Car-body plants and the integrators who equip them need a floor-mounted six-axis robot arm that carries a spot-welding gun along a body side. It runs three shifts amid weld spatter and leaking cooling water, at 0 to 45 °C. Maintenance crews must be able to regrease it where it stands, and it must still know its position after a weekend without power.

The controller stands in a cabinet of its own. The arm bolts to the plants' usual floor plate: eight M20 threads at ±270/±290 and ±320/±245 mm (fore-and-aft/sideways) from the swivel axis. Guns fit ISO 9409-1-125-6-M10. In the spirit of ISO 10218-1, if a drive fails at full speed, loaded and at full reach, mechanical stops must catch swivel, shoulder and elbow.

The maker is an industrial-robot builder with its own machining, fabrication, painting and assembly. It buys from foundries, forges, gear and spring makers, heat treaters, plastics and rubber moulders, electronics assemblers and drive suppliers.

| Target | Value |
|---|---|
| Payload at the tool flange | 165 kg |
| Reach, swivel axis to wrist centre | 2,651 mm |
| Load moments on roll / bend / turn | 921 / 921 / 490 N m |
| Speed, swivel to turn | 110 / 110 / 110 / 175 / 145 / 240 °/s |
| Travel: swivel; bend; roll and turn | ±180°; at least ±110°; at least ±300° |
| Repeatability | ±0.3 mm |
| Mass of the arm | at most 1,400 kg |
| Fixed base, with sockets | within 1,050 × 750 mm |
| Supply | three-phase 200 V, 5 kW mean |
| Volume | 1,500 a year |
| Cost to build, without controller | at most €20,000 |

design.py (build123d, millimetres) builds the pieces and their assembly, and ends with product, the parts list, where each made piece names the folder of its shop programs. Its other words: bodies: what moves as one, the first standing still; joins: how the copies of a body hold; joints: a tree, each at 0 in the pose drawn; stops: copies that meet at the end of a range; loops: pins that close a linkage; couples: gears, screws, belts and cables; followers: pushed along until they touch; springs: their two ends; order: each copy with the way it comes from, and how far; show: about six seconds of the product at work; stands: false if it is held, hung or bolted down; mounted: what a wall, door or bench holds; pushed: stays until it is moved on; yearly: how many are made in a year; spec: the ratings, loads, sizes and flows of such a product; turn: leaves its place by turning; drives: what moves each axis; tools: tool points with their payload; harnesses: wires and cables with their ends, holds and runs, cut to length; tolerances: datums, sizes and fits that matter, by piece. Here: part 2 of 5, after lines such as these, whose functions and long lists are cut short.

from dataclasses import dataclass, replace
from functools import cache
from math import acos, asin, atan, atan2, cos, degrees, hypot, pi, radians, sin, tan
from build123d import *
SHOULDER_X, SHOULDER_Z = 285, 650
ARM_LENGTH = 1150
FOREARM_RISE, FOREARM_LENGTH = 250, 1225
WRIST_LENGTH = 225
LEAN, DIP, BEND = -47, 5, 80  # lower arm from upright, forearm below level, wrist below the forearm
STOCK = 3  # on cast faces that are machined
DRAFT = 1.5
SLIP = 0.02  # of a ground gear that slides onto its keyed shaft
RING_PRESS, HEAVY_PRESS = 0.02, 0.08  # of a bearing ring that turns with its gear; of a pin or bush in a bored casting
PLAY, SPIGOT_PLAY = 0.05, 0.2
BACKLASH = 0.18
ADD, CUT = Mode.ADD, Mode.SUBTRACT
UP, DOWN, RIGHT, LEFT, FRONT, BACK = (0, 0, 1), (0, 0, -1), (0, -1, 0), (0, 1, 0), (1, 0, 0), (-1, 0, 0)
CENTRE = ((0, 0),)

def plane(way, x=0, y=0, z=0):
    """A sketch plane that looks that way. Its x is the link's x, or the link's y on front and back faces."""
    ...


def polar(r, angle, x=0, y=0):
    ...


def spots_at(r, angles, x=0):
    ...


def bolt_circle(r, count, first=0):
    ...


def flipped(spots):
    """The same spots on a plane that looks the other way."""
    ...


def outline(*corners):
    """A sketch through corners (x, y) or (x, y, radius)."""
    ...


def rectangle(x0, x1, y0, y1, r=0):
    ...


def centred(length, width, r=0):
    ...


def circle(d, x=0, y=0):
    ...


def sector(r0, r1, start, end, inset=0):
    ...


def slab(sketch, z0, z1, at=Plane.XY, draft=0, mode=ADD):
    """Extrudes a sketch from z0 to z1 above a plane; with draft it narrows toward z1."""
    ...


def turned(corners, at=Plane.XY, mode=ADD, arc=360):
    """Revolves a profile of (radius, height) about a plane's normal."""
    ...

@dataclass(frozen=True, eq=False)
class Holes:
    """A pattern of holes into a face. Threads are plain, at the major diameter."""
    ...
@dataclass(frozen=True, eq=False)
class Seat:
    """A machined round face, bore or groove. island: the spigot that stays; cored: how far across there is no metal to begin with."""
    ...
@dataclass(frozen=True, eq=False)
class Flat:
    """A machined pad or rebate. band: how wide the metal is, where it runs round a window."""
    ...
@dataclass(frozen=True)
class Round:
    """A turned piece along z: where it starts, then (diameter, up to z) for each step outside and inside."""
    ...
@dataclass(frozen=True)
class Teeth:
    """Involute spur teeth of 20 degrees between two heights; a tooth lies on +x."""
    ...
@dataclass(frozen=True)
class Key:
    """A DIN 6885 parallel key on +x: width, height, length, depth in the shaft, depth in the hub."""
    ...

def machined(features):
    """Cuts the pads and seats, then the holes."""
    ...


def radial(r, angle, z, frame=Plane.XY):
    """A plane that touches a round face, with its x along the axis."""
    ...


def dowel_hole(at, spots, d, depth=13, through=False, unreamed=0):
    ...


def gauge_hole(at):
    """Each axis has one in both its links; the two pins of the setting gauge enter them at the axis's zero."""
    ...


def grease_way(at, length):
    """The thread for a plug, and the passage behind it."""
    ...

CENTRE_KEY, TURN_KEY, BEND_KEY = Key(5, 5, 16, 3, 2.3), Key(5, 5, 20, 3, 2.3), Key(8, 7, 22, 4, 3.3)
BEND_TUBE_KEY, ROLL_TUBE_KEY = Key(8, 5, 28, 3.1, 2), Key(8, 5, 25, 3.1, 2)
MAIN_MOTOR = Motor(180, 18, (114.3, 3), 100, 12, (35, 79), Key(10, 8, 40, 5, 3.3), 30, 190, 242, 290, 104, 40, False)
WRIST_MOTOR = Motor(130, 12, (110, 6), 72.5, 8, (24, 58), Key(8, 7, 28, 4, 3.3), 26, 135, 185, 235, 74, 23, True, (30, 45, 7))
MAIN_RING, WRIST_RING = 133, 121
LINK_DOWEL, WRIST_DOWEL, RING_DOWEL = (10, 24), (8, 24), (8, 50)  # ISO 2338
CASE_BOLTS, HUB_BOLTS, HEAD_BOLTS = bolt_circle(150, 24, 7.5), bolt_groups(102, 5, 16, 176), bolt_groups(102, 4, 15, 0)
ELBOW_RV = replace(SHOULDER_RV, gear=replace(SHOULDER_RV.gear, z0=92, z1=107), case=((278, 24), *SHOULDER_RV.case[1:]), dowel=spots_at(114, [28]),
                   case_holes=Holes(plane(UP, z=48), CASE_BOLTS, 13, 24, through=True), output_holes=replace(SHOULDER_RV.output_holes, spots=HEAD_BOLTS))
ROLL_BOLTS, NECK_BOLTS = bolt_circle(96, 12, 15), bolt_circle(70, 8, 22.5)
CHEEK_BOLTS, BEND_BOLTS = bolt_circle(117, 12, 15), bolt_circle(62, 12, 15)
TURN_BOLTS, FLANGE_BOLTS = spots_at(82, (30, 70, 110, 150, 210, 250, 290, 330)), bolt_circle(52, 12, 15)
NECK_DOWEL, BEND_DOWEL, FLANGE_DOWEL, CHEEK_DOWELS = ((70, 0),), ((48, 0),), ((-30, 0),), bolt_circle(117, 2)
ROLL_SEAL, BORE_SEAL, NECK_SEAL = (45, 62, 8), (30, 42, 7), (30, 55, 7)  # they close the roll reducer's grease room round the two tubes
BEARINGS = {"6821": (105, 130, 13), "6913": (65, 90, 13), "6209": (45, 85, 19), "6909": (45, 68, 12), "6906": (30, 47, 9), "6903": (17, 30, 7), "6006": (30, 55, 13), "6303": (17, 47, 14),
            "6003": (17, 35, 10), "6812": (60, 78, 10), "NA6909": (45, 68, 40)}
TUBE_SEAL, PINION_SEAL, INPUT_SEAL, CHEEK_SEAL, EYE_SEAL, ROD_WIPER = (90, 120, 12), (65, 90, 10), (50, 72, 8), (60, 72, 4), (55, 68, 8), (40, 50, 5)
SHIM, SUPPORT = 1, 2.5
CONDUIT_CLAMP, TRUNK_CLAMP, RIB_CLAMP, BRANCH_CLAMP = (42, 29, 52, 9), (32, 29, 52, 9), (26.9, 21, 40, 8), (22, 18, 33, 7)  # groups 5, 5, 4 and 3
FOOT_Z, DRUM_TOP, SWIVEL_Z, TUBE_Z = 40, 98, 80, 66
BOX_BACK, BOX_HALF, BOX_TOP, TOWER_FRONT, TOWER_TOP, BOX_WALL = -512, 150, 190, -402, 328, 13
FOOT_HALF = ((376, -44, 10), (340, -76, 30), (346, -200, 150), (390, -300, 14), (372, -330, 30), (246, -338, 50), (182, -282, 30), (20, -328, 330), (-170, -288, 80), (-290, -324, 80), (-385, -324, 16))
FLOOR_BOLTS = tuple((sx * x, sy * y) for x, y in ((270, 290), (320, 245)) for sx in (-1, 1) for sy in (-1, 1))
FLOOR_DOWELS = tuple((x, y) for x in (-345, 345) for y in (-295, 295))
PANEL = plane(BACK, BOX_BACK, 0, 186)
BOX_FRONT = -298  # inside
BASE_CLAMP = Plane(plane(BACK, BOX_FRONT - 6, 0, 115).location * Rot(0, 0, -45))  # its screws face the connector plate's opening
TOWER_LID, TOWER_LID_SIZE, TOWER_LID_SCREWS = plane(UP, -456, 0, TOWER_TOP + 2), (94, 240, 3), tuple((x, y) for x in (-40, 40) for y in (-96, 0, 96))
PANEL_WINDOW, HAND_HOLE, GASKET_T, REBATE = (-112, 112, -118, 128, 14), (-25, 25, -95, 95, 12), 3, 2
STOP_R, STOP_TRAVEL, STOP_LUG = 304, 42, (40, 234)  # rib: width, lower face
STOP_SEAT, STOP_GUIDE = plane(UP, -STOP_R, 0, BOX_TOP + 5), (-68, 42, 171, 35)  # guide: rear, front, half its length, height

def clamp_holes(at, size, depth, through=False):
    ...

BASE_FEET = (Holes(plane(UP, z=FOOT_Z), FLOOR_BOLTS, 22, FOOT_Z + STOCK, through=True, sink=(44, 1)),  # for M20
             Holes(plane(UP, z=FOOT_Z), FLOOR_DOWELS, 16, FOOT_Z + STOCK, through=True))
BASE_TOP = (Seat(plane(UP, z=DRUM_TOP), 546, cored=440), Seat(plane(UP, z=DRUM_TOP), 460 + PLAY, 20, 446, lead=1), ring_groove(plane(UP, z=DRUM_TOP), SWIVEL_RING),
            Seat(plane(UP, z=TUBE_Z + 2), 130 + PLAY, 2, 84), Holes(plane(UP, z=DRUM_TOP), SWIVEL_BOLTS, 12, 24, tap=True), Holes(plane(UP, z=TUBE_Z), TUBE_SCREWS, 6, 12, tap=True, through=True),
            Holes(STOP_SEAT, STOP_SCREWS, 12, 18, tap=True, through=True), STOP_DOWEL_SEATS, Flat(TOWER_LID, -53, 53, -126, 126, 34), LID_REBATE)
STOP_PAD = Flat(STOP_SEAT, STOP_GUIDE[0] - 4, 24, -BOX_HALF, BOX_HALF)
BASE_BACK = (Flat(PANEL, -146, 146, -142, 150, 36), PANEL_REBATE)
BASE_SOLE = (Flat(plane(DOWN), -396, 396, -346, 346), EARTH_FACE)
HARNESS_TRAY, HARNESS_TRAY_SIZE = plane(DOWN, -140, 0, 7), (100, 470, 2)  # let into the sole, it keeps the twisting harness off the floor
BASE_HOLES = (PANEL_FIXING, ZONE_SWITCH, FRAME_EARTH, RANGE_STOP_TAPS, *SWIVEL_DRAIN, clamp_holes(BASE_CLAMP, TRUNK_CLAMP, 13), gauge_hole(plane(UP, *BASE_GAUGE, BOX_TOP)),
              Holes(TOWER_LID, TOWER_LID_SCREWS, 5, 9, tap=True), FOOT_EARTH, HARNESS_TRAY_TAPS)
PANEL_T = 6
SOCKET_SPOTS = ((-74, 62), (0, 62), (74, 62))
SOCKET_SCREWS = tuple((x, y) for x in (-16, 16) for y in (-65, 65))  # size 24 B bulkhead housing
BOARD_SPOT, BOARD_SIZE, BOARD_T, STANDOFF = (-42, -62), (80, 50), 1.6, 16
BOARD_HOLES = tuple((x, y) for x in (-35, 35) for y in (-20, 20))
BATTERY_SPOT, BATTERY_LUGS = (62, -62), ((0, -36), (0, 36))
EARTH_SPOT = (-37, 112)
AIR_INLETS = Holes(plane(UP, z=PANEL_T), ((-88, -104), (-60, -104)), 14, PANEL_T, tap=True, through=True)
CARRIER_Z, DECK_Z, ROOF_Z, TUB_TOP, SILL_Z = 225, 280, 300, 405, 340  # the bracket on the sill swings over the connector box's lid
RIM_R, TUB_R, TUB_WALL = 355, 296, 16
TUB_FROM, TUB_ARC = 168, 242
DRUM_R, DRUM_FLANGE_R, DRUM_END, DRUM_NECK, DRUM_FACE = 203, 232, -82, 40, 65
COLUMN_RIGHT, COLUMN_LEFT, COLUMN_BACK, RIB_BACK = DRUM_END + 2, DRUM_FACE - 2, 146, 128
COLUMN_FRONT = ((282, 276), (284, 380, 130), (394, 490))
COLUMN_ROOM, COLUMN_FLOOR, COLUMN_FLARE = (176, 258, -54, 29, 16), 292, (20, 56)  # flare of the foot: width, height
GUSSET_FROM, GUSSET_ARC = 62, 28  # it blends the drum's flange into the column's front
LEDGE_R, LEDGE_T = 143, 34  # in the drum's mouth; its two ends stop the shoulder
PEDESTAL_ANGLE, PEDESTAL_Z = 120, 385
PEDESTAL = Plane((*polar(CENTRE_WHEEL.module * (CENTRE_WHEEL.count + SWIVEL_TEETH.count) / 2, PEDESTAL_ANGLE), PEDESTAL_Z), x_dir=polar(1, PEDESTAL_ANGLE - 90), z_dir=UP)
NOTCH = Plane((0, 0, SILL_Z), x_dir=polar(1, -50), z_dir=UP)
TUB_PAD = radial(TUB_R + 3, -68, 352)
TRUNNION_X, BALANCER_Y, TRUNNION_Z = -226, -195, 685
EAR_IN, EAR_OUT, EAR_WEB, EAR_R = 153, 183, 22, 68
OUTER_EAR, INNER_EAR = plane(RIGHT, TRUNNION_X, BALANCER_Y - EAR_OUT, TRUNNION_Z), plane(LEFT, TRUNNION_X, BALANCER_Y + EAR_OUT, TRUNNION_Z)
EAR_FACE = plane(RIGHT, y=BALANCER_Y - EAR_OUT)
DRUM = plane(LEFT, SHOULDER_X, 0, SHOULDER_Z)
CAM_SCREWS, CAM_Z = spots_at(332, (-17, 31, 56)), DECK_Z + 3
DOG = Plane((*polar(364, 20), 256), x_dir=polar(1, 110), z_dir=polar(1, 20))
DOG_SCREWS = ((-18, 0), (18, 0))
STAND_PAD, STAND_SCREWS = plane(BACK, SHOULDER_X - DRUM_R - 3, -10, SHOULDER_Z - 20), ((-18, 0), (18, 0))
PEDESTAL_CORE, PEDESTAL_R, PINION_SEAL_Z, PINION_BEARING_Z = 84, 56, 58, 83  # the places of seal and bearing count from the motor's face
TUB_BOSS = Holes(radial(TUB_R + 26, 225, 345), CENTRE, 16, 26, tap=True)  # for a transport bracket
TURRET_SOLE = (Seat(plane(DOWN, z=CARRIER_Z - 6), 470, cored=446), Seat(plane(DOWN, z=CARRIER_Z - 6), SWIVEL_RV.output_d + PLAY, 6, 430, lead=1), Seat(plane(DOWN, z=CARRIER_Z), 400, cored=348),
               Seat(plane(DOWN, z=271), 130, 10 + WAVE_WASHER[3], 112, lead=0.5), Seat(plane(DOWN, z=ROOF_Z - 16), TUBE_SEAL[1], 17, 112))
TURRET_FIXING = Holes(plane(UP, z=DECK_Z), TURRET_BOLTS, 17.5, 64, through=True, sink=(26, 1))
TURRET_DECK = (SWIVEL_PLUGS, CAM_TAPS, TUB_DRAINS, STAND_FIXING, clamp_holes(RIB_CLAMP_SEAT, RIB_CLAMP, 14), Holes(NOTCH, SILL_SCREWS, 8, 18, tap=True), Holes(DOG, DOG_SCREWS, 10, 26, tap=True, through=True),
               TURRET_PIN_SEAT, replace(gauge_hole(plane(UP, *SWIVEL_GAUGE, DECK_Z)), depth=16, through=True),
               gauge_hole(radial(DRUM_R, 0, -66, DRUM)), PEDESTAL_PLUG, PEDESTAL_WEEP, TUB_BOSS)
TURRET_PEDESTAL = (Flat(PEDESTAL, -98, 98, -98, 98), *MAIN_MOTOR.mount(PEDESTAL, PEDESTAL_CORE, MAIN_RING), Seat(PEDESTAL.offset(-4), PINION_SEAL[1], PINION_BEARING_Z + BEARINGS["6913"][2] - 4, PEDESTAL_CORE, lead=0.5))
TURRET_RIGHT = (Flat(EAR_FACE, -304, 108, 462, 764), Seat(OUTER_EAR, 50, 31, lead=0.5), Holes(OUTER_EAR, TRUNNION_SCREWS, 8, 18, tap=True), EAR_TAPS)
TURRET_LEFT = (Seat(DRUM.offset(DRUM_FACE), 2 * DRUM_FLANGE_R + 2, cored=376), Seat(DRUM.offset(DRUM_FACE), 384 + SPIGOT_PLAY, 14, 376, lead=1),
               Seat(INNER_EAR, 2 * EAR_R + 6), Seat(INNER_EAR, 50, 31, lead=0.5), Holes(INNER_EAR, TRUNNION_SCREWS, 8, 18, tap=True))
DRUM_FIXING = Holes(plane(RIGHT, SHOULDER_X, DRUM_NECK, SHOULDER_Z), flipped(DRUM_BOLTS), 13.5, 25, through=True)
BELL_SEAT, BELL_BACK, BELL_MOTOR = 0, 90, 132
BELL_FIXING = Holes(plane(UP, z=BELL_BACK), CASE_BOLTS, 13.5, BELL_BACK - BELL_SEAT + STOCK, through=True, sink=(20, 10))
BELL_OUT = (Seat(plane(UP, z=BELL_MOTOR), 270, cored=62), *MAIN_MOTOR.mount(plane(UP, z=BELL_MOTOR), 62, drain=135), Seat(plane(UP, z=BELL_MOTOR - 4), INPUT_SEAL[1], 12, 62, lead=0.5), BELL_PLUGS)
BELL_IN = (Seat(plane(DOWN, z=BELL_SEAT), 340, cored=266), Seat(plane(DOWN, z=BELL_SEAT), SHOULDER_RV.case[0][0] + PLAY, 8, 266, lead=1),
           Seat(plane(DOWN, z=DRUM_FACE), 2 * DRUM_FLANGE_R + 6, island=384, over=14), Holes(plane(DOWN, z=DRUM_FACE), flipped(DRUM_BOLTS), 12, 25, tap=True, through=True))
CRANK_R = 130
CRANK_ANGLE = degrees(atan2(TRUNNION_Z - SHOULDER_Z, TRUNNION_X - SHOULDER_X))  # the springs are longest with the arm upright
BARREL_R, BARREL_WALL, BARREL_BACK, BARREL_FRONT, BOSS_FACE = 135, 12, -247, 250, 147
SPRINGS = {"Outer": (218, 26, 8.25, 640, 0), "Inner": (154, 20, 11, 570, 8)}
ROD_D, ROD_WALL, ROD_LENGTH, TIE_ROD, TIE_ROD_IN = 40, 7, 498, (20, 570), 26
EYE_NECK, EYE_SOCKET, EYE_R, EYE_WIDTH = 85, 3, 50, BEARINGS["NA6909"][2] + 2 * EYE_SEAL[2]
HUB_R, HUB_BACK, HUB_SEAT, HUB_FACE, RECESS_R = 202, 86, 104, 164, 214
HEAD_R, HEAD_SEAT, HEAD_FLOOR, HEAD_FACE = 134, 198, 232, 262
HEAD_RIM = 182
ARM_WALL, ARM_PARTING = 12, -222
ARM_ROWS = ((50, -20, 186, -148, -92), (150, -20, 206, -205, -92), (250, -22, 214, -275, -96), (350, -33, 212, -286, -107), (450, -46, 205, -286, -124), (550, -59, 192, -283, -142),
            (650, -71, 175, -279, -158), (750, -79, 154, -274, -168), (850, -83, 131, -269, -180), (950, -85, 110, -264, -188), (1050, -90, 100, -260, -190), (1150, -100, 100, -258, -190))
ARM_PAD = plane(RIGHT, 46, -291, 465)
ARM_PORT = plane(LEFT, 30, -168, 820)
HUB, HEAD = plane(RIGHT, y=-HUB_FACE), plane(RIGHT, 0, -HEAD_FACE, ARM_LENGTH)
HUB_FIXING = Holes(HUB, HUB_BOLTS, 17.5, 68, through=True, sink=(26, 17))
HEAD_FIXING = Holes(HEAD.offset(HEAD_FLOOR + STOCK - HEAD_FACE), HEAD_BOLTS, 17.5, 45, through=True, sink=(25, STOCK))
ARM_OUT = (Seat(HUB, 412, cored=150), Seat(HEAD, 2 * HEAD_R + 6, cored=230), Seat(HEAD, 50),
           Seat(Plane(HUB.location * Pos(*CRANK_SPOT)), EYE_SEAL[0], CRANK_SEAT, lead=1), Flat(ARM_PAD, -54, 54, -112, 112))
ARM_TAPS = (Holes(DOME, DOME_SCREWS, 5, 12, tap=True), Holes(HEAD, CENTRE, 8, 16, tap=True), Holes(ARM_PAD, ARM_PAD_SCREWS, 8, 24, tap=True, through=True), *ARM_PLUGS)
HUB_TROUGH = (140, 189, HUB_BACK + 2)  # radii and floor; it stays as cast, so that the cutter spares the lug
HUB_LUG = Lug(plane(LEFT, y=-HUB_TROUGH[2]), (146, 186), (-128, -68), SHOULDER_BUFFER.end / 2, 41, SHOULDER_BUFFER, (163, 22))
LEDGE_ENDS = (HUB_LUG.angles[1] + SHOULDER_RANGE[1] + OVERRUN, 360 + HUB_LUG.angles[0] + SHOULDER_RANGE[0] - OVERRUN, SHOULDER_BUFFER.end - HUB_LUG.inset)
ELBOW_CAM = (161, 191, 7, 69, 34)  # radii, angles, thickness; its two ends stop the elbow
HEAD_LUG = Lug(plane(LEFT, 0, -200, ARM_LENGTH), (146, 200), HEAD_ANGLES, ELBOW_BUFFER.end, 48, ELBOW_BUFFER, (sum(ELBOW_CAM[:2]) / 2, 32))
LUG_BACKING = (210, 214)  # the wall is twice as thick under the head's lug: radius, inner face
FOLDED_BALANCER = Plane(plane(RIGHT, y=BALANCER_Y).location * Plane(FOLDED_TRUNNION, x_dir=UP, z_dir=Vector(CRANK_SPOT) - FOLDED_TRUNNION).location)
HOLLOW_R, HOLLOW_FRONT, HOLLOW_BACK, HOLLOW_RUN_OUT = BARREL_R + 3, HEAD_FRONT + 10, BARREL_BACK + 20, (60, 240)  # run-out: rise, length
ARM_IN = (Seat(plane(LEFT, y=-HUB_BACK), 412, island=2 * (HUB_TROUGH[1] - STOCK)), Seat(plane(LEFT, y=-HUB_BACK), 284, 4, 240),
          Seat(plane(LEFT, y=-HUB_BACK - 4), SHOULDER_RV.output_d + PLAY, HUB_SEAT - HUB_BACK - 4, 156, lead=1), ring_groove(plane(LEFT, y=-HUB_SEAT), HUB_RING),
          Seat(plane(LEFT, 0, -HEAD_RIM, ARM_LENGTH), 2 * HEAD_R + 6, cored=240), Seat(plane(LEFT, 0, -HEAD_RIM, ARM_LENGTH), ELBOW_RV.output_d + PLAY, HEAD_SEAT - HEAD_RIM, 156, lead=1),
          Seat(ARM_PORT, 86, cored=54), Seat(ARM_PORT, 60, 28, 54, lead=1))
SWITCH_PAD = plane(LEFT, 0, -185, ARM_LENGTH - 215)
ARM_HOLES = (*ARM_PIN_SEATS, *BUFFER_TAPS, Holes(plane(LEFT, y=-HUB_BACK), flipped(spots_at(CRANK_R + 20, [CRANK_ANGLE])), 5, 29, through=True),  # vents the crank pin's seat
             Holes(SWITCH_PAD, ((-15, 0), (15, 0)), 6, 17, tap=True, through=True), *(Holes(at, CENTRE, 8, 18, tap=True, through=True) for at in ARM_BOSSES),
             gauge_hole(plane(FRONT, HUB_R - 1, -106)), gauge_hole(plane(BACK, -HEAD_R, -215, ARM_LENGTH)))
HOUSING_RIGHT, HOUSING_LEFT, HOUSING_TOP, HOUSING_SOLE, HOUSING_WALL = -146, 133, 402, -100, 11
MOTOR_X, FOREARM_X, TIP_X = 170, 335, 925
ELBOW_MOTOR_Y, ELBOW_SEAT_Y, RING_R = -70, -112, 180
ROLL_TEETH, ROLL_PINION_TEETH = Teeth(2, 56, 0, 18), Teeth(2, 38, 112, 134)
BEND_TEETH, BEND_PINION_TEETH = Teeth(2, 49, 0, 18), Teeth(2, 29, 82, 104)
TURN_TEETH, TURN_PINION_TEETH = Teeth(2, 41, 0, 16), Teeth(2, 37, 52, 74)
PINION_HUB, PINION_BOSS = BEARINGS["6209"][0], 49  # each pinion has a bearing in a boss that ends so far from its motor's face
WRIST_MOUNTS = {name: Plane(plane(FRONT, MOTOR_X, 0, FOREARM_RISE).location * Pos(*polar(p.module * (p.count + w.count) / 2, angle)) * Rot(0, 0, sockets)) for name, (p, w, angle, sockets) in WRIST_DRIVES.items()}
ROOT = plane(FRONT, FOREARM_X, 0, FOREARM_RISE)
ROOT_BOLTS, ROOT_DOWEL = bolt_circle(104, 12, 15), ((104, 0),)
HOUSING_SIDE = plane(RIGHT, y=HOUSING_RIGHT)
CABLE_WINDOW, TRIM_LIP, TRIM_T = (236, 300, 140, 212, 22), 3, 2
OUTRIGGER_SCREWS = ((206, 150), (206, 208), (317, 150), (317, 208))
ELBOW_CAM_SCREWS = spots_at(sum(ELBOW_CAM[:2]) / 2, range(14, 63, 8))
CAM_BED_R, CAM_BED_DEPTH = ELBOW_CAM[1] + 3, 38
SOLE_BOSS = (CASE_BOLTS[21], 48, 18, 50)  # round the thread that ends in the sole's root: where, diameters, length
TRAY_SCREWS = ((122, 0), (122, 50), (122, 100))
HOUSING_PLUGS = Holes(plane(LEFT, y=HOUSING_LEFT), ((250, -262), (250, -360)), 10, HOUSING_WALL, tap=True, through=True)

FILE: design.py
ELBOW_TAPS = Holes(plane(RIGHT, y=ELBOW_SEAT_Y), CASE_BOLTS, 12, 44, tap=True)
HOUSING_RIGHT_FACE = (Flat(HOUSING_SIDE, 190, 336, 120, 230), Seat(HOUSING_SIDE, 2 * CAM_BED_R + 6, cored=320), Seat(HOUSING_SIDE, 330, ELBOW_SEAT_Y - HOUSING_RIGHT, 268, lead=1),
                      Seat(plane(RIGHT, y=ELBOW_SEAT_Y), ELBOW_RV.case[0][0] + PLAY, 25, 260, lead=1), ELBOW_TAPS,
                      Holes(HOUSING_SIDE, OUTRIGGER_SCREWS, 8, 16, tap=True), Holes(HOUSING_SIDE, ELBOW_CAM_SCREWS, 12, 25, tap=True))
HOUSING_LEFT_FACE = (Flat(plane(LEFT, y=ELBOW_MOTOR_Y), -93, 93, -93, 93), *MAIN_MOTOR.mount(plane(LEFT, y=ELBOW_MOTOR_Y), 62, drain=100),
                     Seat(plane(LEFT, y=ELBOW_MOTOR_Y - 4), INPUT_SEAL[1], 13, 62, lead=0.5), HOUSING_PLUGS)
HOUSING_FRONT = (Seat(ROOT, 250, cored=122), Seat(ROOT, 130 + SPIGOT_PLAY, 25, 122, lead=1), Holes(ROOT, ROOT_BOLTS, 12, 28, tap=True))
HOUSING_BACK = (Flat(plane(BACK, MOTOR_X), -134.5, 142, -362, -220), Flat(plane(BACK, MOTOR_X), -62.5, 71, -240, -89),
                *(f for at in WRIST_MOUNTS.values() for f in WRIST_MOTOR.mount(plane(BACK, *at.origin), 78, WRIST_RING)),
                *(Seat(plane(BACK, *at.offset(7).origin), BEARINGS["6209"][1], PINION_BOSS - 6, 78, lead=1) for at in WRIST_MOUNTS.values()))
HOUSING_BOTTOM = (Flat(plane(DOWN, z=HOUSING_SOLE), 98, 146, -122, 22), Holes(plane(DOWN, z=HOUSING_SOLE), flipped(TRAY_SCREWS), 8, 19, tap=True, through=True))
BELLY = Vector(FOREARM_X - 3, 0, 88), Vector(230, 0, -36)  # the slope under the forearm
OUTLET = Plane((BELLY[0] + BELLY[1]) / 2 + Vector(0, 25, 0), x_dir=LEFT, z_dir=Vector(LEFT).cross(BELLY[0] - BELLY[1])).offset(4)
OUTLET_SIZE, OUTLET_SCREWS = (170, 116), tuple((x, y) for x in (-75, 75) for y in (-48, 48))
TOP_PAD, TOP_PAD_SIZE = plane(UP, 252, 64, HOUSING_TOP + 10), (120, 96)  # carries the bracket of a gun's weld cables and water hoses
HOUSING_HOLES = (Holes(OUTLET, OUTLET_SCREWS, 6, 16, tap=True, through=True), Holes(TOP_PAD, tuple((x, y) for x in (-45, 45) for y in (-32, 32)), 8, 13, tap=True),
                 dowel_hole(ROOT, ROOT_DOWEL, LINK_DOWEL[0]), gauge_hole(plane(BACK, -RING_R, -98)))

# Wrist shafts and their gears, along the forearm from the elbow axis
ROLL_GEAR_X, BEND_GEAR_X, TURN_GEAR_X = 284, 254, 224
# These three gears go on last, by hand: each slides over its key with retaining compound, and is locked by a set screw.
ROLL_GEAR = Round(0, ((ROLL_TEETH.tip, 18), (61, 45 - SUPPORT)), ((47, 9), (45 + SLIP, 45 - SUPPORT)))
BEND_GEAR = Round(-13, ((45, 0), (BEND_TEETH.tip, 18), (46, 30 - SHIM)), ((35 - RING_PRESS, -3), (30 + SLIP, 30 - SHIM)))
TURN_GEAR = Round(-14, ((33, 0), (TURN_TEETH.tip, 16)), ((17 + SLIP, 16),))
SET_SCREW = (6, 8)
# The quill ends the bend shaft, and is measured from the wrist's centre. It carries the bend mitre, and holds the second bearing of the turn mitre 82 mm behind the first.
QUILL = Round(-168, ((44, -120), (37, -91), (30, -51)), ((30 + SLIP, -136), (36, -131), (30, -124), (26, -121), (18.5, -51)), drilled=20)
QUILL_SOCKET, QUILL_BEARING, QUILL_SHOULDER, MITRE_KEY_Z = QUILL.inside[0][1], QUILL.inside[1][1], QUILL.outside[1][1], {"Bend": 64.5, "Turn": 28.5}
# Shape, key, places of the keys
ROLL_SHAFT = Round(297, ((45, 341 + SUPPORT), (46, 880), (45, TIP_X + 20)), ((36, TIP_X + 20),), 0.4), ROLL_TUBE_KEY, (312, TIP_X + 5)
BEND_SHAFT = (Round(253, ((30, 293 + SUPPORT), (31, FOREARM_LENGTH - 255), (30, FOREARM_LENGTH + QUILL_SOCKET)), ((21, FOREARM_LENGTH + QUILL_SOCKET),), 0.4),
              BEND_TUBE_KEY, (268.5, FOREARM_LENGTH + (QUILL.start + QUILL_SOCKET) / 2))
# The turn shaft runs at 3,100 rpm at most; held square by its two front bearings, it whirls at 4,500.
TURN_SHAFT = Round(210, ((17, 251 + SHIM), (18, FOREARM_LENGTH + QUILL_BEARING - SHIM), (17, FOREARM_LENGTH - 16)), edge=0.4), TURN_KEY, (228, FOREARM_LENGTH - MITRE_KEY_Z["Turn"])

# Forearm, along z as the housing's x.
ROOT_FLANGE_R, ROOT_FLANGE, BULGE_R = 118, 18, 106
FOREARM_FIXING = Holes(plane(UP, z=FOREARM_X + ROOT_FLANGE), ROOT_BOLTS, 13.5, ROOT_FLANGE, through=True)
BULKHEAD = (885, 900)  # the rear wall of the roll reducer's grease room
FOREARM_PLUGS = [Holes(radial(BULGE_R, angle, 872), CENTRE, 10, 13, tap=True, through=True) for angle in (90, 270)]  # vent and drain of the dry hollow
ROLL_INLET = grease_way(radial(BULGE_R, 90, BULKHEAD[1] + 8), 31)
FOREARM_HOLES = (FOREARM_FIXING, *FOREARM_PLUGS, *ROLL_INLET, dowel_hole(plane(DOWN, z=FOREARM_X), ROOT_DOWEL, LINK_DOWEL[0], ROOT_FLANGE, True), gauge_hole(radial(BULGE_R, 0, TIP_X - 14)))
# The steel shafts are located at the wrist. Their rear bearing slides in its seat (H7) and stands clear of the floor, so that the aluminium is free to grow
ROOT_BEARING_FLOAT = 1
FOREARM_ROOT = (Seat(plane(DOWN, z=FOREARM_X - 6), 142, cored=60), Seat(plane(DOWN, z=FOREARM_X), 2 * ROOT_FLANGE_R + 6, island=130, over=6),
                Seat(plane(DOWN, z=FOREARM_X - 6), BEARINGS["6909"][1], BEARINGS["6909"][2] + ROOT_BEARING_FLOAT, 60, lead=0.5), Seat(FOREARM_FIXING.at, 2 * ROOT_FLANGE_R + 6, island=182, over=8))
FOREARM_TIP = (Seat(plane(UP, z=TIP_X), 2 * BULGE_R + 6, cored=150), Seat(plane(UP, z=TIP_X), 170 + PLAY, 9, 150, lead=1), Holes(plane(UP, z=TIP_X), ROLL_BOLTS, 8, 18, tap=True),
               Seat(plane(UP, z=BULKHEAD[1] - 2), 80, cored=52), Seat(plane(UP, z=BULKHEAD[1] - 2), ROLL_SEAL[1], ROLL_SEAL[2], 52, lead=0.5))


# ================================================================ wrist: origin at its centre
@dataclass(frozen=True)
class Mitre:
    """A straight mitre gear along z, with the apex of its cones at the origin."""

    module: float
    count: int
    face: float
    hub: float
    bores: tuple  # (diameter, up to z)
    key: Key
    keyway: float  # where it starts
    trim: float = 0  # turned off the tips of the teeth

    @property
    def back(self):
        return self.bores[-1][1]

    @property
    def hole(self):
        return Round(self.rim[0][1], ((self.hub, self.back),), self.bores)

    @property
    def cone(self):
        return self.module * self.count / 2 ** 0.5

    def point(self, height, scale=1):
        """(radius, z) at a height over the pitch cone, on the back cone or nearer the apex."""
        return scale * (self.cone + height) / 2 ** 0.5, scale * (self.cone - height) / 2 ** 0.5

    @property
    def rim(self):
        """The blank's outside, from the front face to the hub's end."""
        m, toe, r = self.module, 1 - self.face / self.cone, self.hub / 2
        heel = self.point(-1.9 * m)
        (r0, z0), (r1, z1) = self.point(m, toe), self.point(m)
        tip = [(r1 - self.trim, z1 - self.trim * z1 / r1), (r1 - self.trim, z1 + self.trim)] if self.trim else [(r1, z1)]
        return [self.point(-1.3 * m, toe), (r0, z0), *tip, heel, (r, heel[1]), (r, self.back - 0.5), (r - 0.5, self.back)]

    def half_gap(self, height):
        """Half a tooth gap on the back cone, from the spherical involute."""
        base = asin(sin(pi / 4) * cos(radians(20)))
        involute = lambda cone: acos(cos(cone) / cos(base)) / sin(base) - acos(tan(base) / tan(cone)) if cone > base else 0
        turn = (pi + BACKLASH * 2 / self.module) / 2 / self.count + involute(pi / 4 + atan(height / self.cone)) - involute(pi / 4)
        return self.point(height)[0] * tan(turn)

    @property
    def gap(self):
        """Across and up: three points of a flank, and the bottom of the round root."""
        return [(self.half_gap(h * self.module), h * self.module) for h in (1.1, 0.1, -0.95)], (0, -1.3 * self.module)


BEND_MITRE = Mitre(3, 20, 10, 45, ((37, 40), (35 - RING_PRESS, 50), (30 + SLIP, 78 - SHIM)), BEND_KEY, 50)
# The cheek gears are nearly equal, so that the first mitre pair carries 24 N m at the turn's peak torque.
TURN_MITRE = Mitre(2.5, 17, 10, 31, ((17 + SLIP, 40 - SHIM),), TURN_KEY, 15, 1)
CHEEK_WHEEL, CHEEK_PINION = Teeth(2, 46, 78, 94), Teeth(2, 44, 78, 94)
SECOND_APEX = CHEEK_WHEEL.module * (CHEEK_WHEEL.count + CHEEK_PINION.count) / 2
TURN_INPUT = Round(SECOND_APEX + 16, ((17, SECOND_APEX + TURN_MITRE.back + SHIM), (22, 184)))
CROSS_SHAFT = Round(16, ((17, 54), (23, 56), (17, 93.5))), TURN_KEY, (MITRE_KEY_Z["Turn"], 81.5)
CROSS_THREAD = Holes(plane(UP, z=CROSS_SHAFT[0].end), CENTRE, 6, 13, tap=True)
CROSS_BEARINGS, CIRCLIP_Z, CIRCLIP = (40, 56), 70, (49.5, 1.75)  # DIN 472, 47
NECK_X, NECK_FLANGE, NECK_R, NECK_FLANGE_R, KNUCKLE_R, KNUCKLE_FACE, JOURNAL_END = -195, 15, 45, 84, 56, 62, 74
CHEEK_R, CHEEK_IN, CHEEK_FACE, GEAR_CHEEK, GEAR_FACE, NOSE_X, NOSE_R = 131, 80, 105, 60, 100, 146, 95
GEAR_CASE, GEAR_ROOM = 62, (CHEEK_WHEEL.tip / 2 + 1.5, CHEEK_PINION.tip / 2 + 1.5)
JOURNAL_SHOULDER = GEAR_CHEEK - 2  # it runs clear of the cheek seal's back
ROLL_RING = (Round(-233, ((2 * BULGE_R, NECK_X),), ((160 + PLAY, -229), (80, -199), (96 + PLAY, NECK_X)), 1), Holes(plane(UP, z=NECK_X), NECK_BOLTS, 11, 34, through=True),
             dowel_hole(plane(UP, z=NECK_X), NECK_DOWEL, RING_DOWEL[0], 34, True))
RING_TAPS = [Holes(radial(BULGE_R, a, -214), CENTRE, 6, 12, tap=True) for a in range(0, 360, 45)]  # for a gun harness's bracket
RING_GAUGE = gauge_hole(radial(BULGE_R, 0, -203))
ROLL_OUTLET = grease_way(radial(BULGE_R, 281, -214), 67)
CARTRIDGE = Round(-199, ((96, -189), (76 - PLAY, -160), (64, QUILL_SHOULDER + 14)), ((55, QUILL.start - SUPPORT), (48, QUILL_SHOULDER), (55, QUILL_SHOULDER + 14)))
NECK_FIXING = Holes(plane(FRONT, NECK_X + NECK_FLANGE), NECK_BOLTS, 11, NECK_FLANGE, through=True)
COVER_SCREWS = (*spots_at(GEAR_CASE - 6, (75, 145, 215, 285)), *spots_at(GEAR_CASE - 7, (55, -55), SECOND_APEX))


def cross_bore(x):
    """The seat of a cross shaft's two bearings, with the way through for its mitre gear and the circlip's groove."""
    at = plane(LEFT, x, JOURNAL_END)
    return Seat(at, 44.5, 56), Seat(at, 47, JOURNAL_END - CROSS_BEARINGS[0] + SUPPORT, 44.5, lead=0.5), Seat(plane(LEFT, x, CIRCLIP_Z + 1.85), CIRCLIP[0], 1.85, 47, over=0)


WRIST_BASE_BACK = (Seat(plane(BACK, NECK_X), 2 * NECK_FLANGE_R + 6, cored=70), Seat(plane(BACK, NECK_X), 96 + PLAY, 6, 70, lead=0.5), Seat(plane(BACK, NECK_X + 6), 76, 32, 70, lead=1),
                   Seat(NECK_FIXING.at, 2 * NECK_FLANGE_R + 6, island=121, over=8), dowel_hole(plane(BACK, NECK_X), NECK_DOWEL, RING_DOWEL[0], 9, unreamed=2))
WRIST_BASE_RIGHT = (Seat(plane(RIGHT, y=-KNUCKLE_FACE), 162, cored=66), Seat(plane(RIGHT, y=-KNUCKLE_FACE), 72 + PLAY, 8, 66, lead=0.5), Holes(plane(RIGHT, y=-KNUCKLE_FACE), BEND_BOLTS, 10, 19, tap=True),
                    dowel_hole(plane(RIGHT, y=-KNUCKLE_FACE), BEND_DOWEL, WRIST_DOWEL[0], unreamed=2))
WRIST_BASE_LEFT = (Seat(plane(LEFT, y=JOURNAL_END), 74), Seat(plane(LEFT, y=JOURNAL_SHOULDER), 100, island=60, over=JOURNAL_END - JOURNAL_SHOULDER), *cross_bore(0))
KNUCKLE_PLUGS = [Holes(plane(way, z=way[2] * KNUCKLE_R), CENTRE, 10, 15, tap=True, through=True) for way in (UP, DOWN)]  # grease in and out
WRIST_BASE_HOLES = (NECK_FIXING, *KNUCKLE_PLUGS, gauge_hole(plane(UP, 0, -52, 78)))
NOSE_GREASE = [grease_way(plane(way, 132, 0, way[2] * NOSE_R), 72) for way in (UP, DOWN)]  # to the last mitre pair and the turn reducer
NOSE_LUG = radial(NOSE_R + 8, 50, 137, plane(FRONT))
CHEEK_DOWEL_SEATS = dowel_hole(plane(RIGHT, y=-CHEEK_FACE), CHEEK_DOWELS, LINK_DOWEL[0], unreamed=2)  # the two pins share the bend's torque with the screws' grip
WRIST_BODY_HOLES = (*NOSE_GREASE[0], *NOSE_GREASE[1], gauge_hole(plane(UP, 0, -96, CHEEK_R)), gauge_hole(NOSE_LUG))
WRIST_BODY_RIGHT = (Seat(plane(RIGHT, y=-CHEEK_FACE), 2 * CHEEK_R + 6, cored=192), Seat(plane(RIGHT, y=-CHEEK_FACE), 200 + PLAY, 37, 192, lead=1), Holes(plane(RIGHT, y=-CHEEK_FACE), CHEEK_BOLTS, 8, 17, tap=True),
                    CHEEK_DOWEL_SEATS)
WRIST_BODY_LEFT = (Flat(plane(LEFT, y=GEAR_FACE), -68, 154, -68, 68), *(Seat(plane(LEFT, x, GEAR_FACE), 2 * r, GEAR_FACE - JOURNAL_END) for x, r in zip((0, SECOND_APEX), GEAR_ROOM)),
                   Seat(plane(LEFT, y=JOURNAL_END), 78, 10, 66, lead=0.5), Seat(plane(LEFT, y=JOURNAL_END - 10), CHEEK_SEAL[1], 5, 66, lead=0.5),
                   *cross_bore(SECOND_APEX), Holes(plane(LEFT, y=GEAR_FACE), COVER_SCREWS, 5, 12, tap=True))
WRIST_BODY_NOSE = (Seat(plane(FRONT, NOSE_X), 2 * NOSE_R + 24, cored=48), Seat(plane(FRONT, NOSE_X), 110 + PLAY, 7, 48, lead=0.5), Holes(plane(FRONT, NOSE_X), TURN_BOLTS, 8, 20, tap=True))
COVER_SEAT, COVER_RIM, COVER_TOP, COVER_R, CROWN_R = 128, 142, 162, 129, 104
COVER_FIXING = Holes(plane(UP, z=COVER_RIM), CHEEK_BOLTS, 9, 18, through=True, sink=(17, 7))
COVER_PLUG = Holes(plane(UP, z=COVER_TOP), ((0, 0), (0, -28)), 10, 12, tap=True, through=True)
WRIST_COVER_IN = (Seat(plane(DOWN, z=COVER_SEAT), 2 * COVER_R + 6, cored=192), Seat(plane(DOWN, z=COVER_SEAT), 200 + PLAY, 11, 192, lead=1))
GEAR_COVER_T = 12
GEAR_COVER_FIXING = Holes(plane(UP, z=GEAR_COVER_T), COVER_SCREWS, 5.5, GEAR_COVER_T + STOCK, through=True, sink=(10, 5))
GEAR_COVER_PLUG = Holes(plane(UP, z=GEAR_COVER_T), ((-36, 0), (122, 0)), 10, GEAR_COVER_T + STOCK, tap=True, through=True)
# ISO 9409-1-125-6-M10
TOOL_FLANGE = (Round(172, ((180, 216), (160, WRIST_LENGTH)), ((150, 191), (132 + PLAY, 196), (20, 217), (80, WRIST_LENGTH)), 1), Holes(plane(UP, z=WRIST_LENGTH), FLANGE_BOLTS, 11, 29, through=True, sink=(18, 11)),
               Holes(plane(UP, z=WRIST_LENGTH), bolt_circle(62.5, 6, 30), 10, 16, tap=True), Holes(plane(UP, z=WRIST_LENGTH), ((62.5, 0),), 10, 12, ream=True),
               dowel_hole(plane(UP, z=217), FLANGE_DOWEL, WRIST_DOWEL[0], 21, True))
FLANGE_GAUGE = gauge_hole(radial(90, 50, 206))

# ================================================================ brackets
BRACKET_T, BEND_R = 6, 7
BRACKET_Y, BRACKET_X, BRACKET_TOP = -335, (262, 370), 532
BRACKET_CLAMP = plane(RIGHT, 307, BRACKET_Y, 466)
BRACKET_SCREWS = ((274, 499), (274, 519))
GUARD_Z = (485, 565)
ARM_CLAMP = Plane((-56, 22, BRACKET_T))  # on the arm plate
STAND_CLAMP = plane(BACK, TRUNK_CLAMP[1], STAND_PAD.origin.Y, 684)
SHELF_Z = 124
ELBOW_CLAMP = Plane(plane(RIGHT, 214, -297, 182).location * Rot(0, 0, 115))
TRAY_Y, TRAY_TOP, TRAY_TIE = 262, 48, (-45, 15)
TRAY_CLAMP = Plane(plane(RIGHT, 72, TRAY_Y, 15).location * Rot(0, 0, 90))
SWIVEL_CAM = (320, 378, -21, 61, 20)  # radii, angles, thickness
ELBOW_CAM_HOLES = Holes(plane(UP, z=ELBOW_CAM[4]), ELBOW_CAM_SCREWS, 13, ELBOW_CAM[4], through=True, sink=(20, 21))
DOG_SIZE = (70, 40, 30)  # the dog and the elbow cam serve two options: a range stop on the connector box, and a switch on the lower arm's pad
DOG_HOLES = Holes(plane(UP, z=DOG_SIZE[2]), DOG_SCREWS, 11, DOG_SIZE[2], through=True, sink=(18, 11))
BRACKET_TAPS = (clamp_holes(BRACKET_CLAMP, CONDUIT_CLAMP, BRACKET_T, True),)
GUARD_TAPS = (Holes(plane(RIGHT, y=BRACKET_Y + BRACKET_T), BRACKET_SCREWS, 6, BRACKET_T, tap=True, through=True),)
ARM_PLATE_TAPS = (clamp_holes(ARM_CLAMP, CONDUIT_CLAMP, BRACKET_T, True),)
STAND_TAPS = (clamp_holes(STAND_CLAMP, TRUNK_CLAMP, BRACKET_T, True),)
OUTRIGGER_TAPS = (clamp_holes(ELBOW_CLAMP, CONDUIT_CLAMP, BRACKET_T, True),)
TRAY_TAPS = (clamp_holes(TRAY_CLAMP, BRANCH_CLAMP, BRACKET_T, True),)
OUTLET_TAPS = Holes(plane(UP, z=BRACKET_T), ((-10, -10), (20, -10), (50, -10)), 14, BRACKET_T, tap=True, through=True)  # the tool's signals and two air lines
SOCKET_TAPS = Holes(plane(UP, z=PANEL_T), tuple((x + u, y + v) for x, y in SOCKET_SPOTS for u, v in SOCKET_SCREWS), 4, PANEL_T, tap=True, through=True)
BATTERY_TAPS = Holes(plane(DOWN), flipped((BATTERY_SPOT[0] + u, BATTERY_SPOT[1] + v) for u, v in BATTERY_LUGS), 4, PANEL_T, tap=True, through=True)
EARTH_TAP = Holes(plane(DOWN), flipped([EARTH_SPOT]), 6, PANEL_T, tap=True, through=True)
STANDOFF_SPOTS = tuple((BOARD_SPOT[0] + u, BOARD_SPOT[1] + v) for u, v in BOARD_HOLES)
PANEL_HOLES = (SOCKET_TAPS, BATTERY_TAPS, EARTH_TAP, AIR_INLETS, Holes(plane(UP, z=PANEL_T), STANDOFF_SPOTS, 4.2, PANEL_T, through=True))

ARM = Pos(SHOULDER_X, 0, SHOULDER_Z) * Rot(0, LEAN, 0)
ELBOW = ARM * Pos(0, 0, ARM_LENGTH) * Rot(0, DIP - LEAN, 0)
WRIST = ELBOW * Pos(FOREARM_LENGTH, 0, FOREARM_RISE)
HAND = WRIST * Rot(0, BEND, 0)
CRANK = ARM * plane(RIGHT).location * Pos(*polar(CRANK_R, CRANK_ANGLE))
TRUNNION = Vector(TRUNNION_X, BALANCER_Y, TRUNNION_Z)
ROD_LINE = (CRANK * Pos(0, 0, -BALANCER_Y)).position - TRUNNION
BALANCER = Plane(TRUNNION, x_dir=Vector(LEFT).cross(ROD_LINE), z_dir=ROD_LINE).location
PLATE_Z = ROD_LINE.length - EYE_NECK + EYE_SOCKET - ROD_LENGTH - 8
FITTED = {name: BARREL_FRONT - 4 - PLATE_Z - 2 * seat for name, (*_, seat) in SPRINGS.items()}

# ================================================================ castings
@cache
def base_skin():
    with BuildPart() as part:
        slab(outline(*FOOT_HALF, *[(x, -y, r) for x, y, r in FOOT_HALF[::-1]]), FOOT_Z, -STOCK, draft=DRAFT)
        for spot in FLOOR_DOWELS + FLOOR_BOLTS:
            slab(circle(32, *spot), -STOCK, 8, draft=5, mode=CUT)
        slab(centred(HARNESS_TRAY_SIZE[0] + 8, HARNESS_TRAY_SIZE[1] + 8, 34), -HARNESS_TRAY.origin.Z - STOCK - 1, 0, plane(UP, *HARNESS_TRAY.origin), 5, CUT)
        turned([(0, FOOT_Z - 5), (292, FOOT_Z - 5), (292, FOOT_Z), (270, FOOT_Z + 2, 20), (268, DRUM_TOP + STOCK), (0, DRUM_TOP + STOCK)])
        slab(rectangle(BOX_BACK + 1, -282, -BOX_HALF, BOX_HALF, 14), FOOT_Z, TOWER_TOP, draft=1)
        slab(outline((TOWER_FRONT - 3, TOWER_TOP + 1), (TOWER_FRONT, BOX_TOP, 12), (-270, BOX_TOP), (-270, TOWER_TOP + 1)), -200, 200, plane(RIGHT), mode=CUT)
        fillet(part.edges().group_by(Axis.Z)[-1], 8)
        slab(rectangle(-300, -215, -130, 130, 10), FOOT_Z, 88, draft=DRAFT)
        slab(outline((-140, -138, 10), (140, -138, 10), (142, PANEL.origin.Z - FOOT_Z), (-142, PANEL.origin.Z - FOOT_Z)), -16, STOCK, PANEL)
        slab(rectangle(STOP_GUIDE[0], 18, 8 - BOX_HALF, BOX_HALF - 8, 10), -8, STOCK, STOP_SEAT, DRAFT)
        slab(centred(TOWER_LID_SIZE[0] + 4, TOWER_LID_SIZE[1] + 4, 10), -10, STOCK, TOWER_LID, DRAFT)
    return part.part


@cache
def base_room():
    """The hollow under the drum, the connector box and the tunnel between them."""
    with BuildPart() as part:
        back, half = BOX_BACK + 16, BOX_HALF - BOX_WALL - 3
        floor = [(back, FOOT_Z + BOX_WALL), (-370, FOOT_Z + BOX_WALL, 10), (-370, -STOCK)]
        slab(outline(*floor, (-255, -STOCK), (-255, 54), (BOX_FRONT, 68, 10), (BOX_FRONT, BOX_TOP - BOX_WALL, 10), (TOWER_FRONT - 16, BOX_TOP - BOX_WALL, 20),
                     (TOWER_FRONT - 16, TOWER_TOP - BOX_WALL, 10), (back, TOWER_TOP - BOX_WALL, 10)), -half, half, plane(RIGHT))
        slab(rectangle(*PANEL_WINDOW), -20, STOCK + 3, PANEL)
        slab(rectangle(*HAND_HOLE), -BOX_WALL - 3, STOCK + 3, TOWER_LID, DRAFT)  # hand hole to the zone switch
        turned([(0, -STOCK), (236, -STOCK), (233, 54, 12), (42, 54, 8), (42, 63), (0, 63)])
        slab(rectangle(-108, 108, -20, 54, 10), -310, -190, plane(FRONT))
        slab(rectangle(-38, 38, -18, 18, 6), -8, 0, BASE_CLAMP, mode=CUT)
    return part.part


@cache
def base_casting():
    with BuildPart() as part:
        add(base_skin())
        add(base_room(), mode=CUT)
        turned([(0, 50), (42, 50), (42, TUBE_Z + 2), (224, TUBE_Z + 2, 8), (226, DRUM_TOP + STOCK), (0, DRUM_TOP + STOCK)], mode=CUT)
    return part.part


@cache
def make_base():
    with BuildPart() as part:
        add(base_casting())
        machined((*BASE_SOLE, *BASE_FEET, *BASE_TOP, STOP_PAD, *BASE_BACK, *BASE_HOLES))
    return part.part


@cache
def turret_casting():
    with BuildPart() as part:
        # Deck with its rim
        sole = CARRIER_Z - 6 - STOCK
        turned([(56, ROOF_Z), (72, ROOF_Z), (76, 290, 5), (170, 290, 6), (178, DECK_Z, 6), (RIM_R, DECK_Z, 6), (RIM_R + 1, 245), (342, 245), (340, 264, 5),
                (236, 264, 8), (233, sole), (215.5, sole), (215, sole + 6), (56, sole + 6)])
        inner = TUB_R - TUB_WALL
        turned([(inner - 10, DECK_Z - 4), (inner - 10, DECK_Z), (inner - 1, DECK_Z, 8), (inner + 1, TUB_TOP, 5), (TUB_R - 1, TUB_TOP, 5), (TUB_R + 2, DECK_Z, 16), (TUB_R + 20, DECK_Z), (TUB_R + 20, DECK_Z - 4)],
               Plane.XY.rotated((0, 0, TUB_FROM)), arc=TUB_ARC)
        # Shoulder drum on a hollow column, which sweeps out of the tub's front wall
        slab(outline((COLUMN_BACK, 276), *COLUMN_FRONT, (COLUMN_BACK, 520)), -COLUMN_LEFT, -COLUMN_RIGHT, plane(RIGHT))
        for y0, y1 in ((COLUMN_RIGHT, DRUM_END + 20), (DRUM_NECK + 3, COLUMN_LEFT)):
            slab(rectangle(RIB_BACK, COLUMN_BACK, y0, y1), 276, 560)
        (flare, height), toe = COLUMN_FLARE, COLUMN_FRONT[0][0]
        loft([Pos(0, 0, z) * rectangle(RIB_BACK - out, toe - out / 4, COLUMN_RIGHT - out, COLUMN_LEFT + out) for z, out in ((276, flare), (276 + height, 0))], ruled=True)
        slab(rectangle(*COLUMN_ROOM), COLUMN_FLOOR, 520, mode=CUT)
        slab(rectangle(-35, 15, COLUMN_FLOOR, 350, 24), RIB_BACK - flare, 190, plane(FRONT), mode=CUT)
        turned([(0, DRUM_END), (DRUM_R, DRUM_END, 5), (DRUM_R, DRUM_NECK, 3), (DRUM_FLANGE_R, DRUM_NECK, 3), (DRUM_FLANGE_R, DRUM_FACE + STOCK), (0, DRUM_FACE + STOCK)], DRUM)
        turned([(DRUM_R - 4, -8), (DRUM_FLANGE_R - 2, DRUM_NECK + 4), (DRUM_R - 4, DRUM_NECK + 4)], Plane(DRUM.location * Rot(0, 0, GUSSET_FROM)), arc=GUSSET_ARC)
        slab(circle(378), DRUM_END, DRUM_FACE + STOCK, DRUM, mode=CUT)
        slab(sector(LEDGE_R, DRUM_R - 8, *LEDGE_ENDS), DRUM_END, DRUM_END + LEDGE_T, DRUM)
        # Pedestal of the swivel motor, and the gear room beneath it
        turned([(0, -169), (58, -169), (58, -105), (66, -104), (PEDESTAL_R, -90, 12), (PEDESTAL_R, -36, 12), (70, -22), (0, -22)], PEDESTAL)
        for angle in (45, 135):
            slab(rectangle(50, 88, -6, 6, 4), DECK_Z - PEDESTAL_Z - 2, -20, Plane(PEDESTAL.location * Rot(0, 0, angle)))
        slab(rectangle(-92, 92, -92, 92, 14), -22, STOCK, PEDESTAL)
        slab(circle(PEDESTAL_CORE), -170, STOCK, PEDESTAL, mode=CUT)
        turned([(0, sole), (168, sole), (165, 271, 8), (0, 271)], mode=CUT)
        # Ears of the balancer
        slab(outline((-140, 470), (98, 470), (92, 570, 40), (14, 698, 30), (-190, 712), (-272, 640)), -EAR_WEB, STOCK, EAR_FACE)
        ear_y = EAR_FACE.origin.Y
        loft([Pos(0, 0, 372) * rectangle(-112, 100, -274, -258), Pos(0, 0, 470) * rectangle(-140, 98, ear_y - STOCK, ear_y + 34)], ruled=True)
        # A buttress inside the tub takes the twist of the cranked outer ear, and a foot spreads the inner one
        slab(outline((-108, -246), (-108, -266), (-60, -284), (60, -284), (96, -270), (96, -246)), 276, 400)
        loft([Pos(0, 0, z) * rectangle(*sizes) for z, *sizes in ((400, -108, 96, -296, -246), (470, -132, 94, ear_y + 4, ear_y + 64), (510, -132, 90, ear_y + 4, ear_y + EAR_WEB - 3))], ruled=True)
        loft([Pos(0, 0, 276) * rectangle(-282, -148, -50, -6), Pos(0, 0, 380) * rectangle(-282, -154, -39, -17)], ruled=True)
        slab(outline((-300, 276), (-150, 276), (-150, 330, 60), (-170, TRUNNION_Z), (-288, TRUNNION_Z)), -INNER_EAR.origin.Y + 4, -INNER_EAR.origin.Y + 4 + EAR_WEB + 2, plane(RIGHT))
        for ear in (OUTER_EAR, INNER_EAR):
            slab(circle(2 * EAR_R), EAR_IN - EAR_OUT, STOCK, ear)
        # Cable notch, and pads for bracket, clamp stand, cam and dog
        slab(rectangle(262, 330, -50, 50), -2, 90, NOTCH, mode=CUT)
        slab(rectangle(268, 306, -42, 42, 8), DECK_Z - SILL_Z - 4, 0, NOTCH)
        slab(rectangle(-33, 33, -14, 14, 6), -10, 0, STAND_PAD)
        for spot in CAM_SCREWS:
            slab(circle(24, *spot), DECK_Z - 4, CAM_Z)
        slab(rectangle(-36, 36, -21, 21, 6), -26, 0, DOG)
        width, lower = STOP_LUG
        slab(rectangle(230, 345, -width / 2, width / 2, 4), lower, DECK_Z - 12)
        slab(circle(56), -32, 0, TUB_BOSS.at, 5)
        # Flat pad with two ribs on the tub's right side
        slab(rectangle(-34, 34, -36, 36, 5), -10, 0, TUB_PAD)
        for z in (-30, -6):
            slab(rectangle(z - 4, z + 4, -32, 32, 3), 0, 4, TUB_PAD)
    return part.part


@cache
def make_turret():
    with BuildPart() as part:
        add(turret_casting())
        machined((*TURRET_SOLE, TURRET_FIXING, *TURRET_DECK, *TURRET_PEDESTAL, *TURRET_RIGHT, *TURRET_LEFT, DRUM_FIXING))
    return part.part


@cache
def bell_casting():
    with BuildPart() as part:
        seat, face, top = BELL_SEAT - STOCK, DRUM_FACE - STOCK, BELL_MOTOR + STOCK
        turned([(136, seat), (164, seat), (166, 52, 6), (195, 52), (195.5, face), (DRUM_FLANGE_R, face), (DRUM_FLANGE_R - 1, BELL_BACK, 5), (136, BELL_BACK, 3), (130, top), (32, top),
                (31, BELL_MOTOR - 20), (116, BELL_MOTOR - 20, 8), (122, BELL_SEAT + 48, 20), (134, BELL_SEAT + 26, 20)])
        slab(outline((-4, -215), (0, -268, 14), (60, -262, 14), (66, -205)), face, BELL_BACK - 1, draft=DRAFT)  # lifting lug
    return part.part


LUG_HOLE = Holes(plane(UP, z=BELL_BACK - 1), ((30, -246),), 16, 27, through=True)


@cache
def make_shoulder_bell():
    with BuildPart() as part:
        add(bell_casting())
        machined((*BELL_IN, *BELL_OUT, BELL_FIXING, LUG_HOLE))
    return part.part


def arm_sections(wall=0):
    """Rounded sections of the lower arm, drafted both ways from the parting."""
    sections = []
    for z, x0, x1, y0, y1 in ARM_ROWS[1:-1] if wall else ARM_ROWS:
        x0, x1, y0, y1, r = x0 + wall, x1 - wall, y0 + wall, y1 - wall, 20 - wall
        mid = min(max(ARM_PARTING, y0 + r + 6), y1 - r - 6)
        outer, inner = ((mid - y0) * tan(radians(DRAFT)), (y1 - mid) * tan(radians(DRAFT)))
        sections.append(Pos(0, 0, z) * outline((x0, mid), (x0 + outer, y0, r), (x1 - outer, y0, r), (x1, mid), (x1 - inner, y1, r), (x0 + inner, y1, r)))
    return sections


def cut_hollow(wall=0):
    """The hollow in the arm's back, or its wall's inner face."""
    r, front, (rise, length) = HOLLOW_R + wall, HOLLOW_FRONT + wall, HOLLOW_RUN_OUT
    turned([(0, front), (r, front, 12 + wall), (r, HOLLOW_BACK, 300), (r - rise, HOLLOW_BACK - length), (0, HOLLOW_BACK - length)], FOLDED_BALANCER, CUT)


@cache
def arm_skin():
    with BuildPart() as part:
        loft(arm_sections())
        cut_hollow()
        fillet(part.edges(Select.NEW), 3)
        turned([(0, HUB_FACE + STOCK), (RECESS_R, HUB_FACE + STOCK, 6), (RECESS_R + 4, 300), (0, 300)], plane(RIGHT), CUT)
        back, seat = HUB_BACK - STOCK, HUB_SEAT - STOCK
        turned([(0, seat), (121, seat), (122, back), (HUB_R - 2, back), (HUB_R, HUB_FACE + STOCK), (0, HUB_FACE + STOCK)], plane(RIGHT))
        inner, outer, floor = HUB_TROUGH
        turned([(inner, back), (inner + 1, floor), (outer - 1, floor), (outer, back)], plane(RIGHT), CUT)
        turned([(0, -36), (74, -36, 10), (78, 10), (0, 10)], HUB, CUT)
        turned([(150, 80), (153, HUB_FACE - 18, 8), (184, HUB_FACE - 18, 8), (187, 80)], Plane(plane(RIGHT).location * Rot(0, 0, 210)), CUT, 130)  # the hub is lightened only away from the arm
        head = plane(RIGHT, z=ARM_LENGTH)
        turned([(0, HEAD_SEAT - STOCK), (121, HEAD_SEAT - STOCK), (122, HEAD_RIM - STOCK), (HEAD_R - 1, HEAD_RIM - STOCK),
                (HEAD_R, -ARM_PARTING + 0.5), (HEAD_R - 1, HEAD_FACE + STOCK), (0, HEAD_FACE + STOCK)], head)
        turned([(21, 270), (23, HEAD_FLOOR + STOCK, 5), (116, HEAD_FLOOR + STOCK, 3), (117.5, 270)], head, CUT)
        for at, floor in ((plane(RIGHT), HUB_SEAT + 8), (head, HEAD_SEAT + 10)):  # grease rooms
            turned([(0, floor), (78, floor, 4), (80, floor - 20), (0, floor - 20)], at, CUT)
        slab(rectangle(-48, 48, -106, 106, 12), -14, STOCK, ARM_PAD, DRAFT)
        slab(circle(80), -16, STOCK, ARM_PORT, DRAFT)
        slab(rectangle(-26, 26, -12, 12, 6), -8, 0, SWITCH_PAD, DRAFT)
        HUB_LUG.cast()
        HEAD_LUG.cast()
    return part.part


@cache
def arm_room():
    """The arm's hollow, with the two windows that carry its core."""
    with BuildPart() as part:
        loft(arm_sections(ARM_WALL))
        cut_hollow(ARM_WALL)
        slab(circle(2 * (RECESS_R + ARM_WALL + 3)), 0, 320, plane(RIGHT), mode=CUT)
        slab(circle(2 * (HEAD_R + ARM_WALL), 0, ARM_LENGTH), 0, 320, plane(RIGHT), mode=CUT)
        r, face = LUG_BACKING
        turned([(0, HEAD_RIM), (r, HEAD_RIM), (r, face - 16), (r - 16, face, 10), (0, face)], plane(RIGHT, z=ARM_LENGTH), CUT)
        slab(rectangle(-28, 28, -66, 66, 26), -40, STOCK, ARM_PAD)
        slab(circle(54), -40, STOCK, ARM_PORT)
    return part.part


@cache
def make_lower_arm():
    with BuildPart() as part:
        add(arm_skin())
        add(arm_room(), mode=CUT)
        machined((*ARM_IN, *ARM_OUT, HUB_FIXING, HEAD_FIXING, *ARM_TAPS, *ARM_HOLES))
    return part.part


def cable_window(inset=0):
    x0, x1, z0, z1, r = CABLE_WINDOW
    return rectangle(x0 + inset, x1 - inset, z0 + inset, z1 - inset, r - inset)


@cache
def housing_casting():
    with BuildPart() as part:
        side, axis, wall, front = plane(RIGHT), plane(FRONT, z=FOREARM_RISE), HOUSING_WALL, FOREARM_X - 3
        back = MOTOR_X + 2
        slab(outline((back, HOUSING_TOP, 12), (front, HOUSING_TOP, 16), (front, BELLY[0].Z, 40), (BELLY[1].X, BELLY[1].Z, 60), (152, HOUSING_SOLE + 2, 30), (100, HOUSING_SOLE + 2, 12), (100, -60, 12), (back, 40, 30)),
             -HOUSING_LEFT, -HOUSING_RIGHT - 2, side)
        fillet(part.edges().filter_by(Plane.XZ), 6)
        slab(outline((-160, 356), (-70, 366, 80), (4, HOUSING_TOP + 2), (-160, HOUSING_TOP + 2)), 160, 340, plane(FRONT), mode=CUT)
        # Cable room, open to the rear
        slab(outline((190, 230, 6), (311, 230, 6), (311, 120), (front - wall, 110), (front - wall, 92, 30), (222, -28, 50), (149, HOUSING_SOLE + 18, 20), (80, HOUSING_SOLE + 18), (80, 84), (190, 84)),
             wall - HOUSING_LEFT, -HOUSING_RIGHT - 2 - wall, side, mode=CUT)
        slab(rectangle(72, HOUSING_LEFT - wall, 70, 150, 12), 160, 195, plane(FRONT), mode=CUT)
        # Gear room
        slab(outline((-74, 0), (-74, -40), (-58, -152, 50), (58, -152, 50), (74, -40), (74, 0)), 185, 325, axis)
        slab(outline((-133, -10, 6), (-64, -10, 6), (-64, -40), (-48, -142, 42), (48, -142, 42), (64, -40), (64, -10, 6), (HOUSING_LEFT - wall, -10, 6), (HOUSING_LEFT - wall, 141, 6), (4, 141), (-68, 105, 80), (-133, 97, 6)), 190, 311, axis, mode=CUT)
        slab(circle(244), 320, FOREARM_X + STOCK, axis)
        slab(circle(124), 300, FOREARM_X + STOCK, axis, mode=CUT)
        for at in WRIST_MOUNTS.values():
            slab(rectangle(-65, 65, -65, 65, 10), -STOCK, 12, at)
            slab(circle(103), 12, PINION_BOSS, at)
            slab(circle(79), -STOCK, PINION_BOSS, at, mode=CUT)
        # Ring of the elbow reducer, with its two webs and the motor's pad
        slab(outline((20, 170), (100, 214), (215, 214), (215, -30), (150, -90), (100, -60)), 74, 94, side)
        slab(outline((10, 176), (92, 230), (182, 292), (182, 90)), -HOUSING_RIGHT - 11, -HOUSING_RIGHT - 2, side)
        turned([(0, -ELBOW_MOTOR_Y + 2), (RING_R, -ELBOW_MOTOR_Y + 2, 12), (RING_R, STOCK - HOUSING_RIGHT), (0, STOCK - HOUSING_RIGHT)], side)
        slab(sector(RING_R - 4, CAM_BED_R, *ELBOW_CAM[2:4]), -CAM_BED_DEPTH, STOCK, HOUSING_SIDE)
        (x, z), foot, tip, length = SOLE_BOSS
        turned([(0, -6), (foot / 2, -6), (foot / 2, 0), (tip / 2, length, 5), (0, length)], plane(LEFT, x, ELBOW_MOTOR_Y - 4, z))
        slab(rectangle(-90, 90, -90, 90, 12), -ELBOW_MOTOR_Y - STOCK, 80, side)
        turned([(0, 60), (32, 60), (32, 86), (136, 86, 4), (136, 115), (162, 115), (162, 160), (0, 160)], side, CUT)
        slab(rectangle(194, 328, 124, 226, 10), -8, STOCK, HOUSING_SIDE)
        slab(cable_window(), -20, STOCK, HOUSING_SIDE, mode=CUT)
        slab(rectangle(104, 140, -16, 116, 8), HOUSING_SOLE - STOCK, HOUSING_SOLE + 8)
        slab(centred(*TOP_PAD_SIZE, 10), -12, 0, TOP_PAD)
        slab(centred(*OUTLET_SIZE, 8), -6, 0, OUTLET)
        slab(centred(OUTLET_SIZE[0] - 36, OUTLET_SIZE[1] - 40, 12), -20, 0, OUTLET, mode=CUT)
    return part.part


@cache
def make_elbow_housing():
    with BuildPart() as part:
        add(housing_casting())
        machined((*HOUSING_RIGHT_FACE, *HOUSING_LEFT_FACE, *HOUSING_FRONT, *HOUSING_BACK, *HOUSING_BOTTOM, *HOUSING_HOLES))
    return part.part


FOREARM_OUTSIDE = [(68, FOREARM_X - 6 - STOCK), (68, FOREARM_X - STOCK), (ROOT_FLANGE_R, FOREARM_X - STOCK), (ROOT_FLANGE_R, FOREARM_X + ROOT_FLANGE + 1.5, 3), (86, FOREARM_X + ROOT_FLANGE + 2.5, 6),
                   (86, 440, 200), (75, 530, 200), (71, 790, 30), (BULGE_R, 842, 40), (BULGE_R, TIP_X + STOCK)]
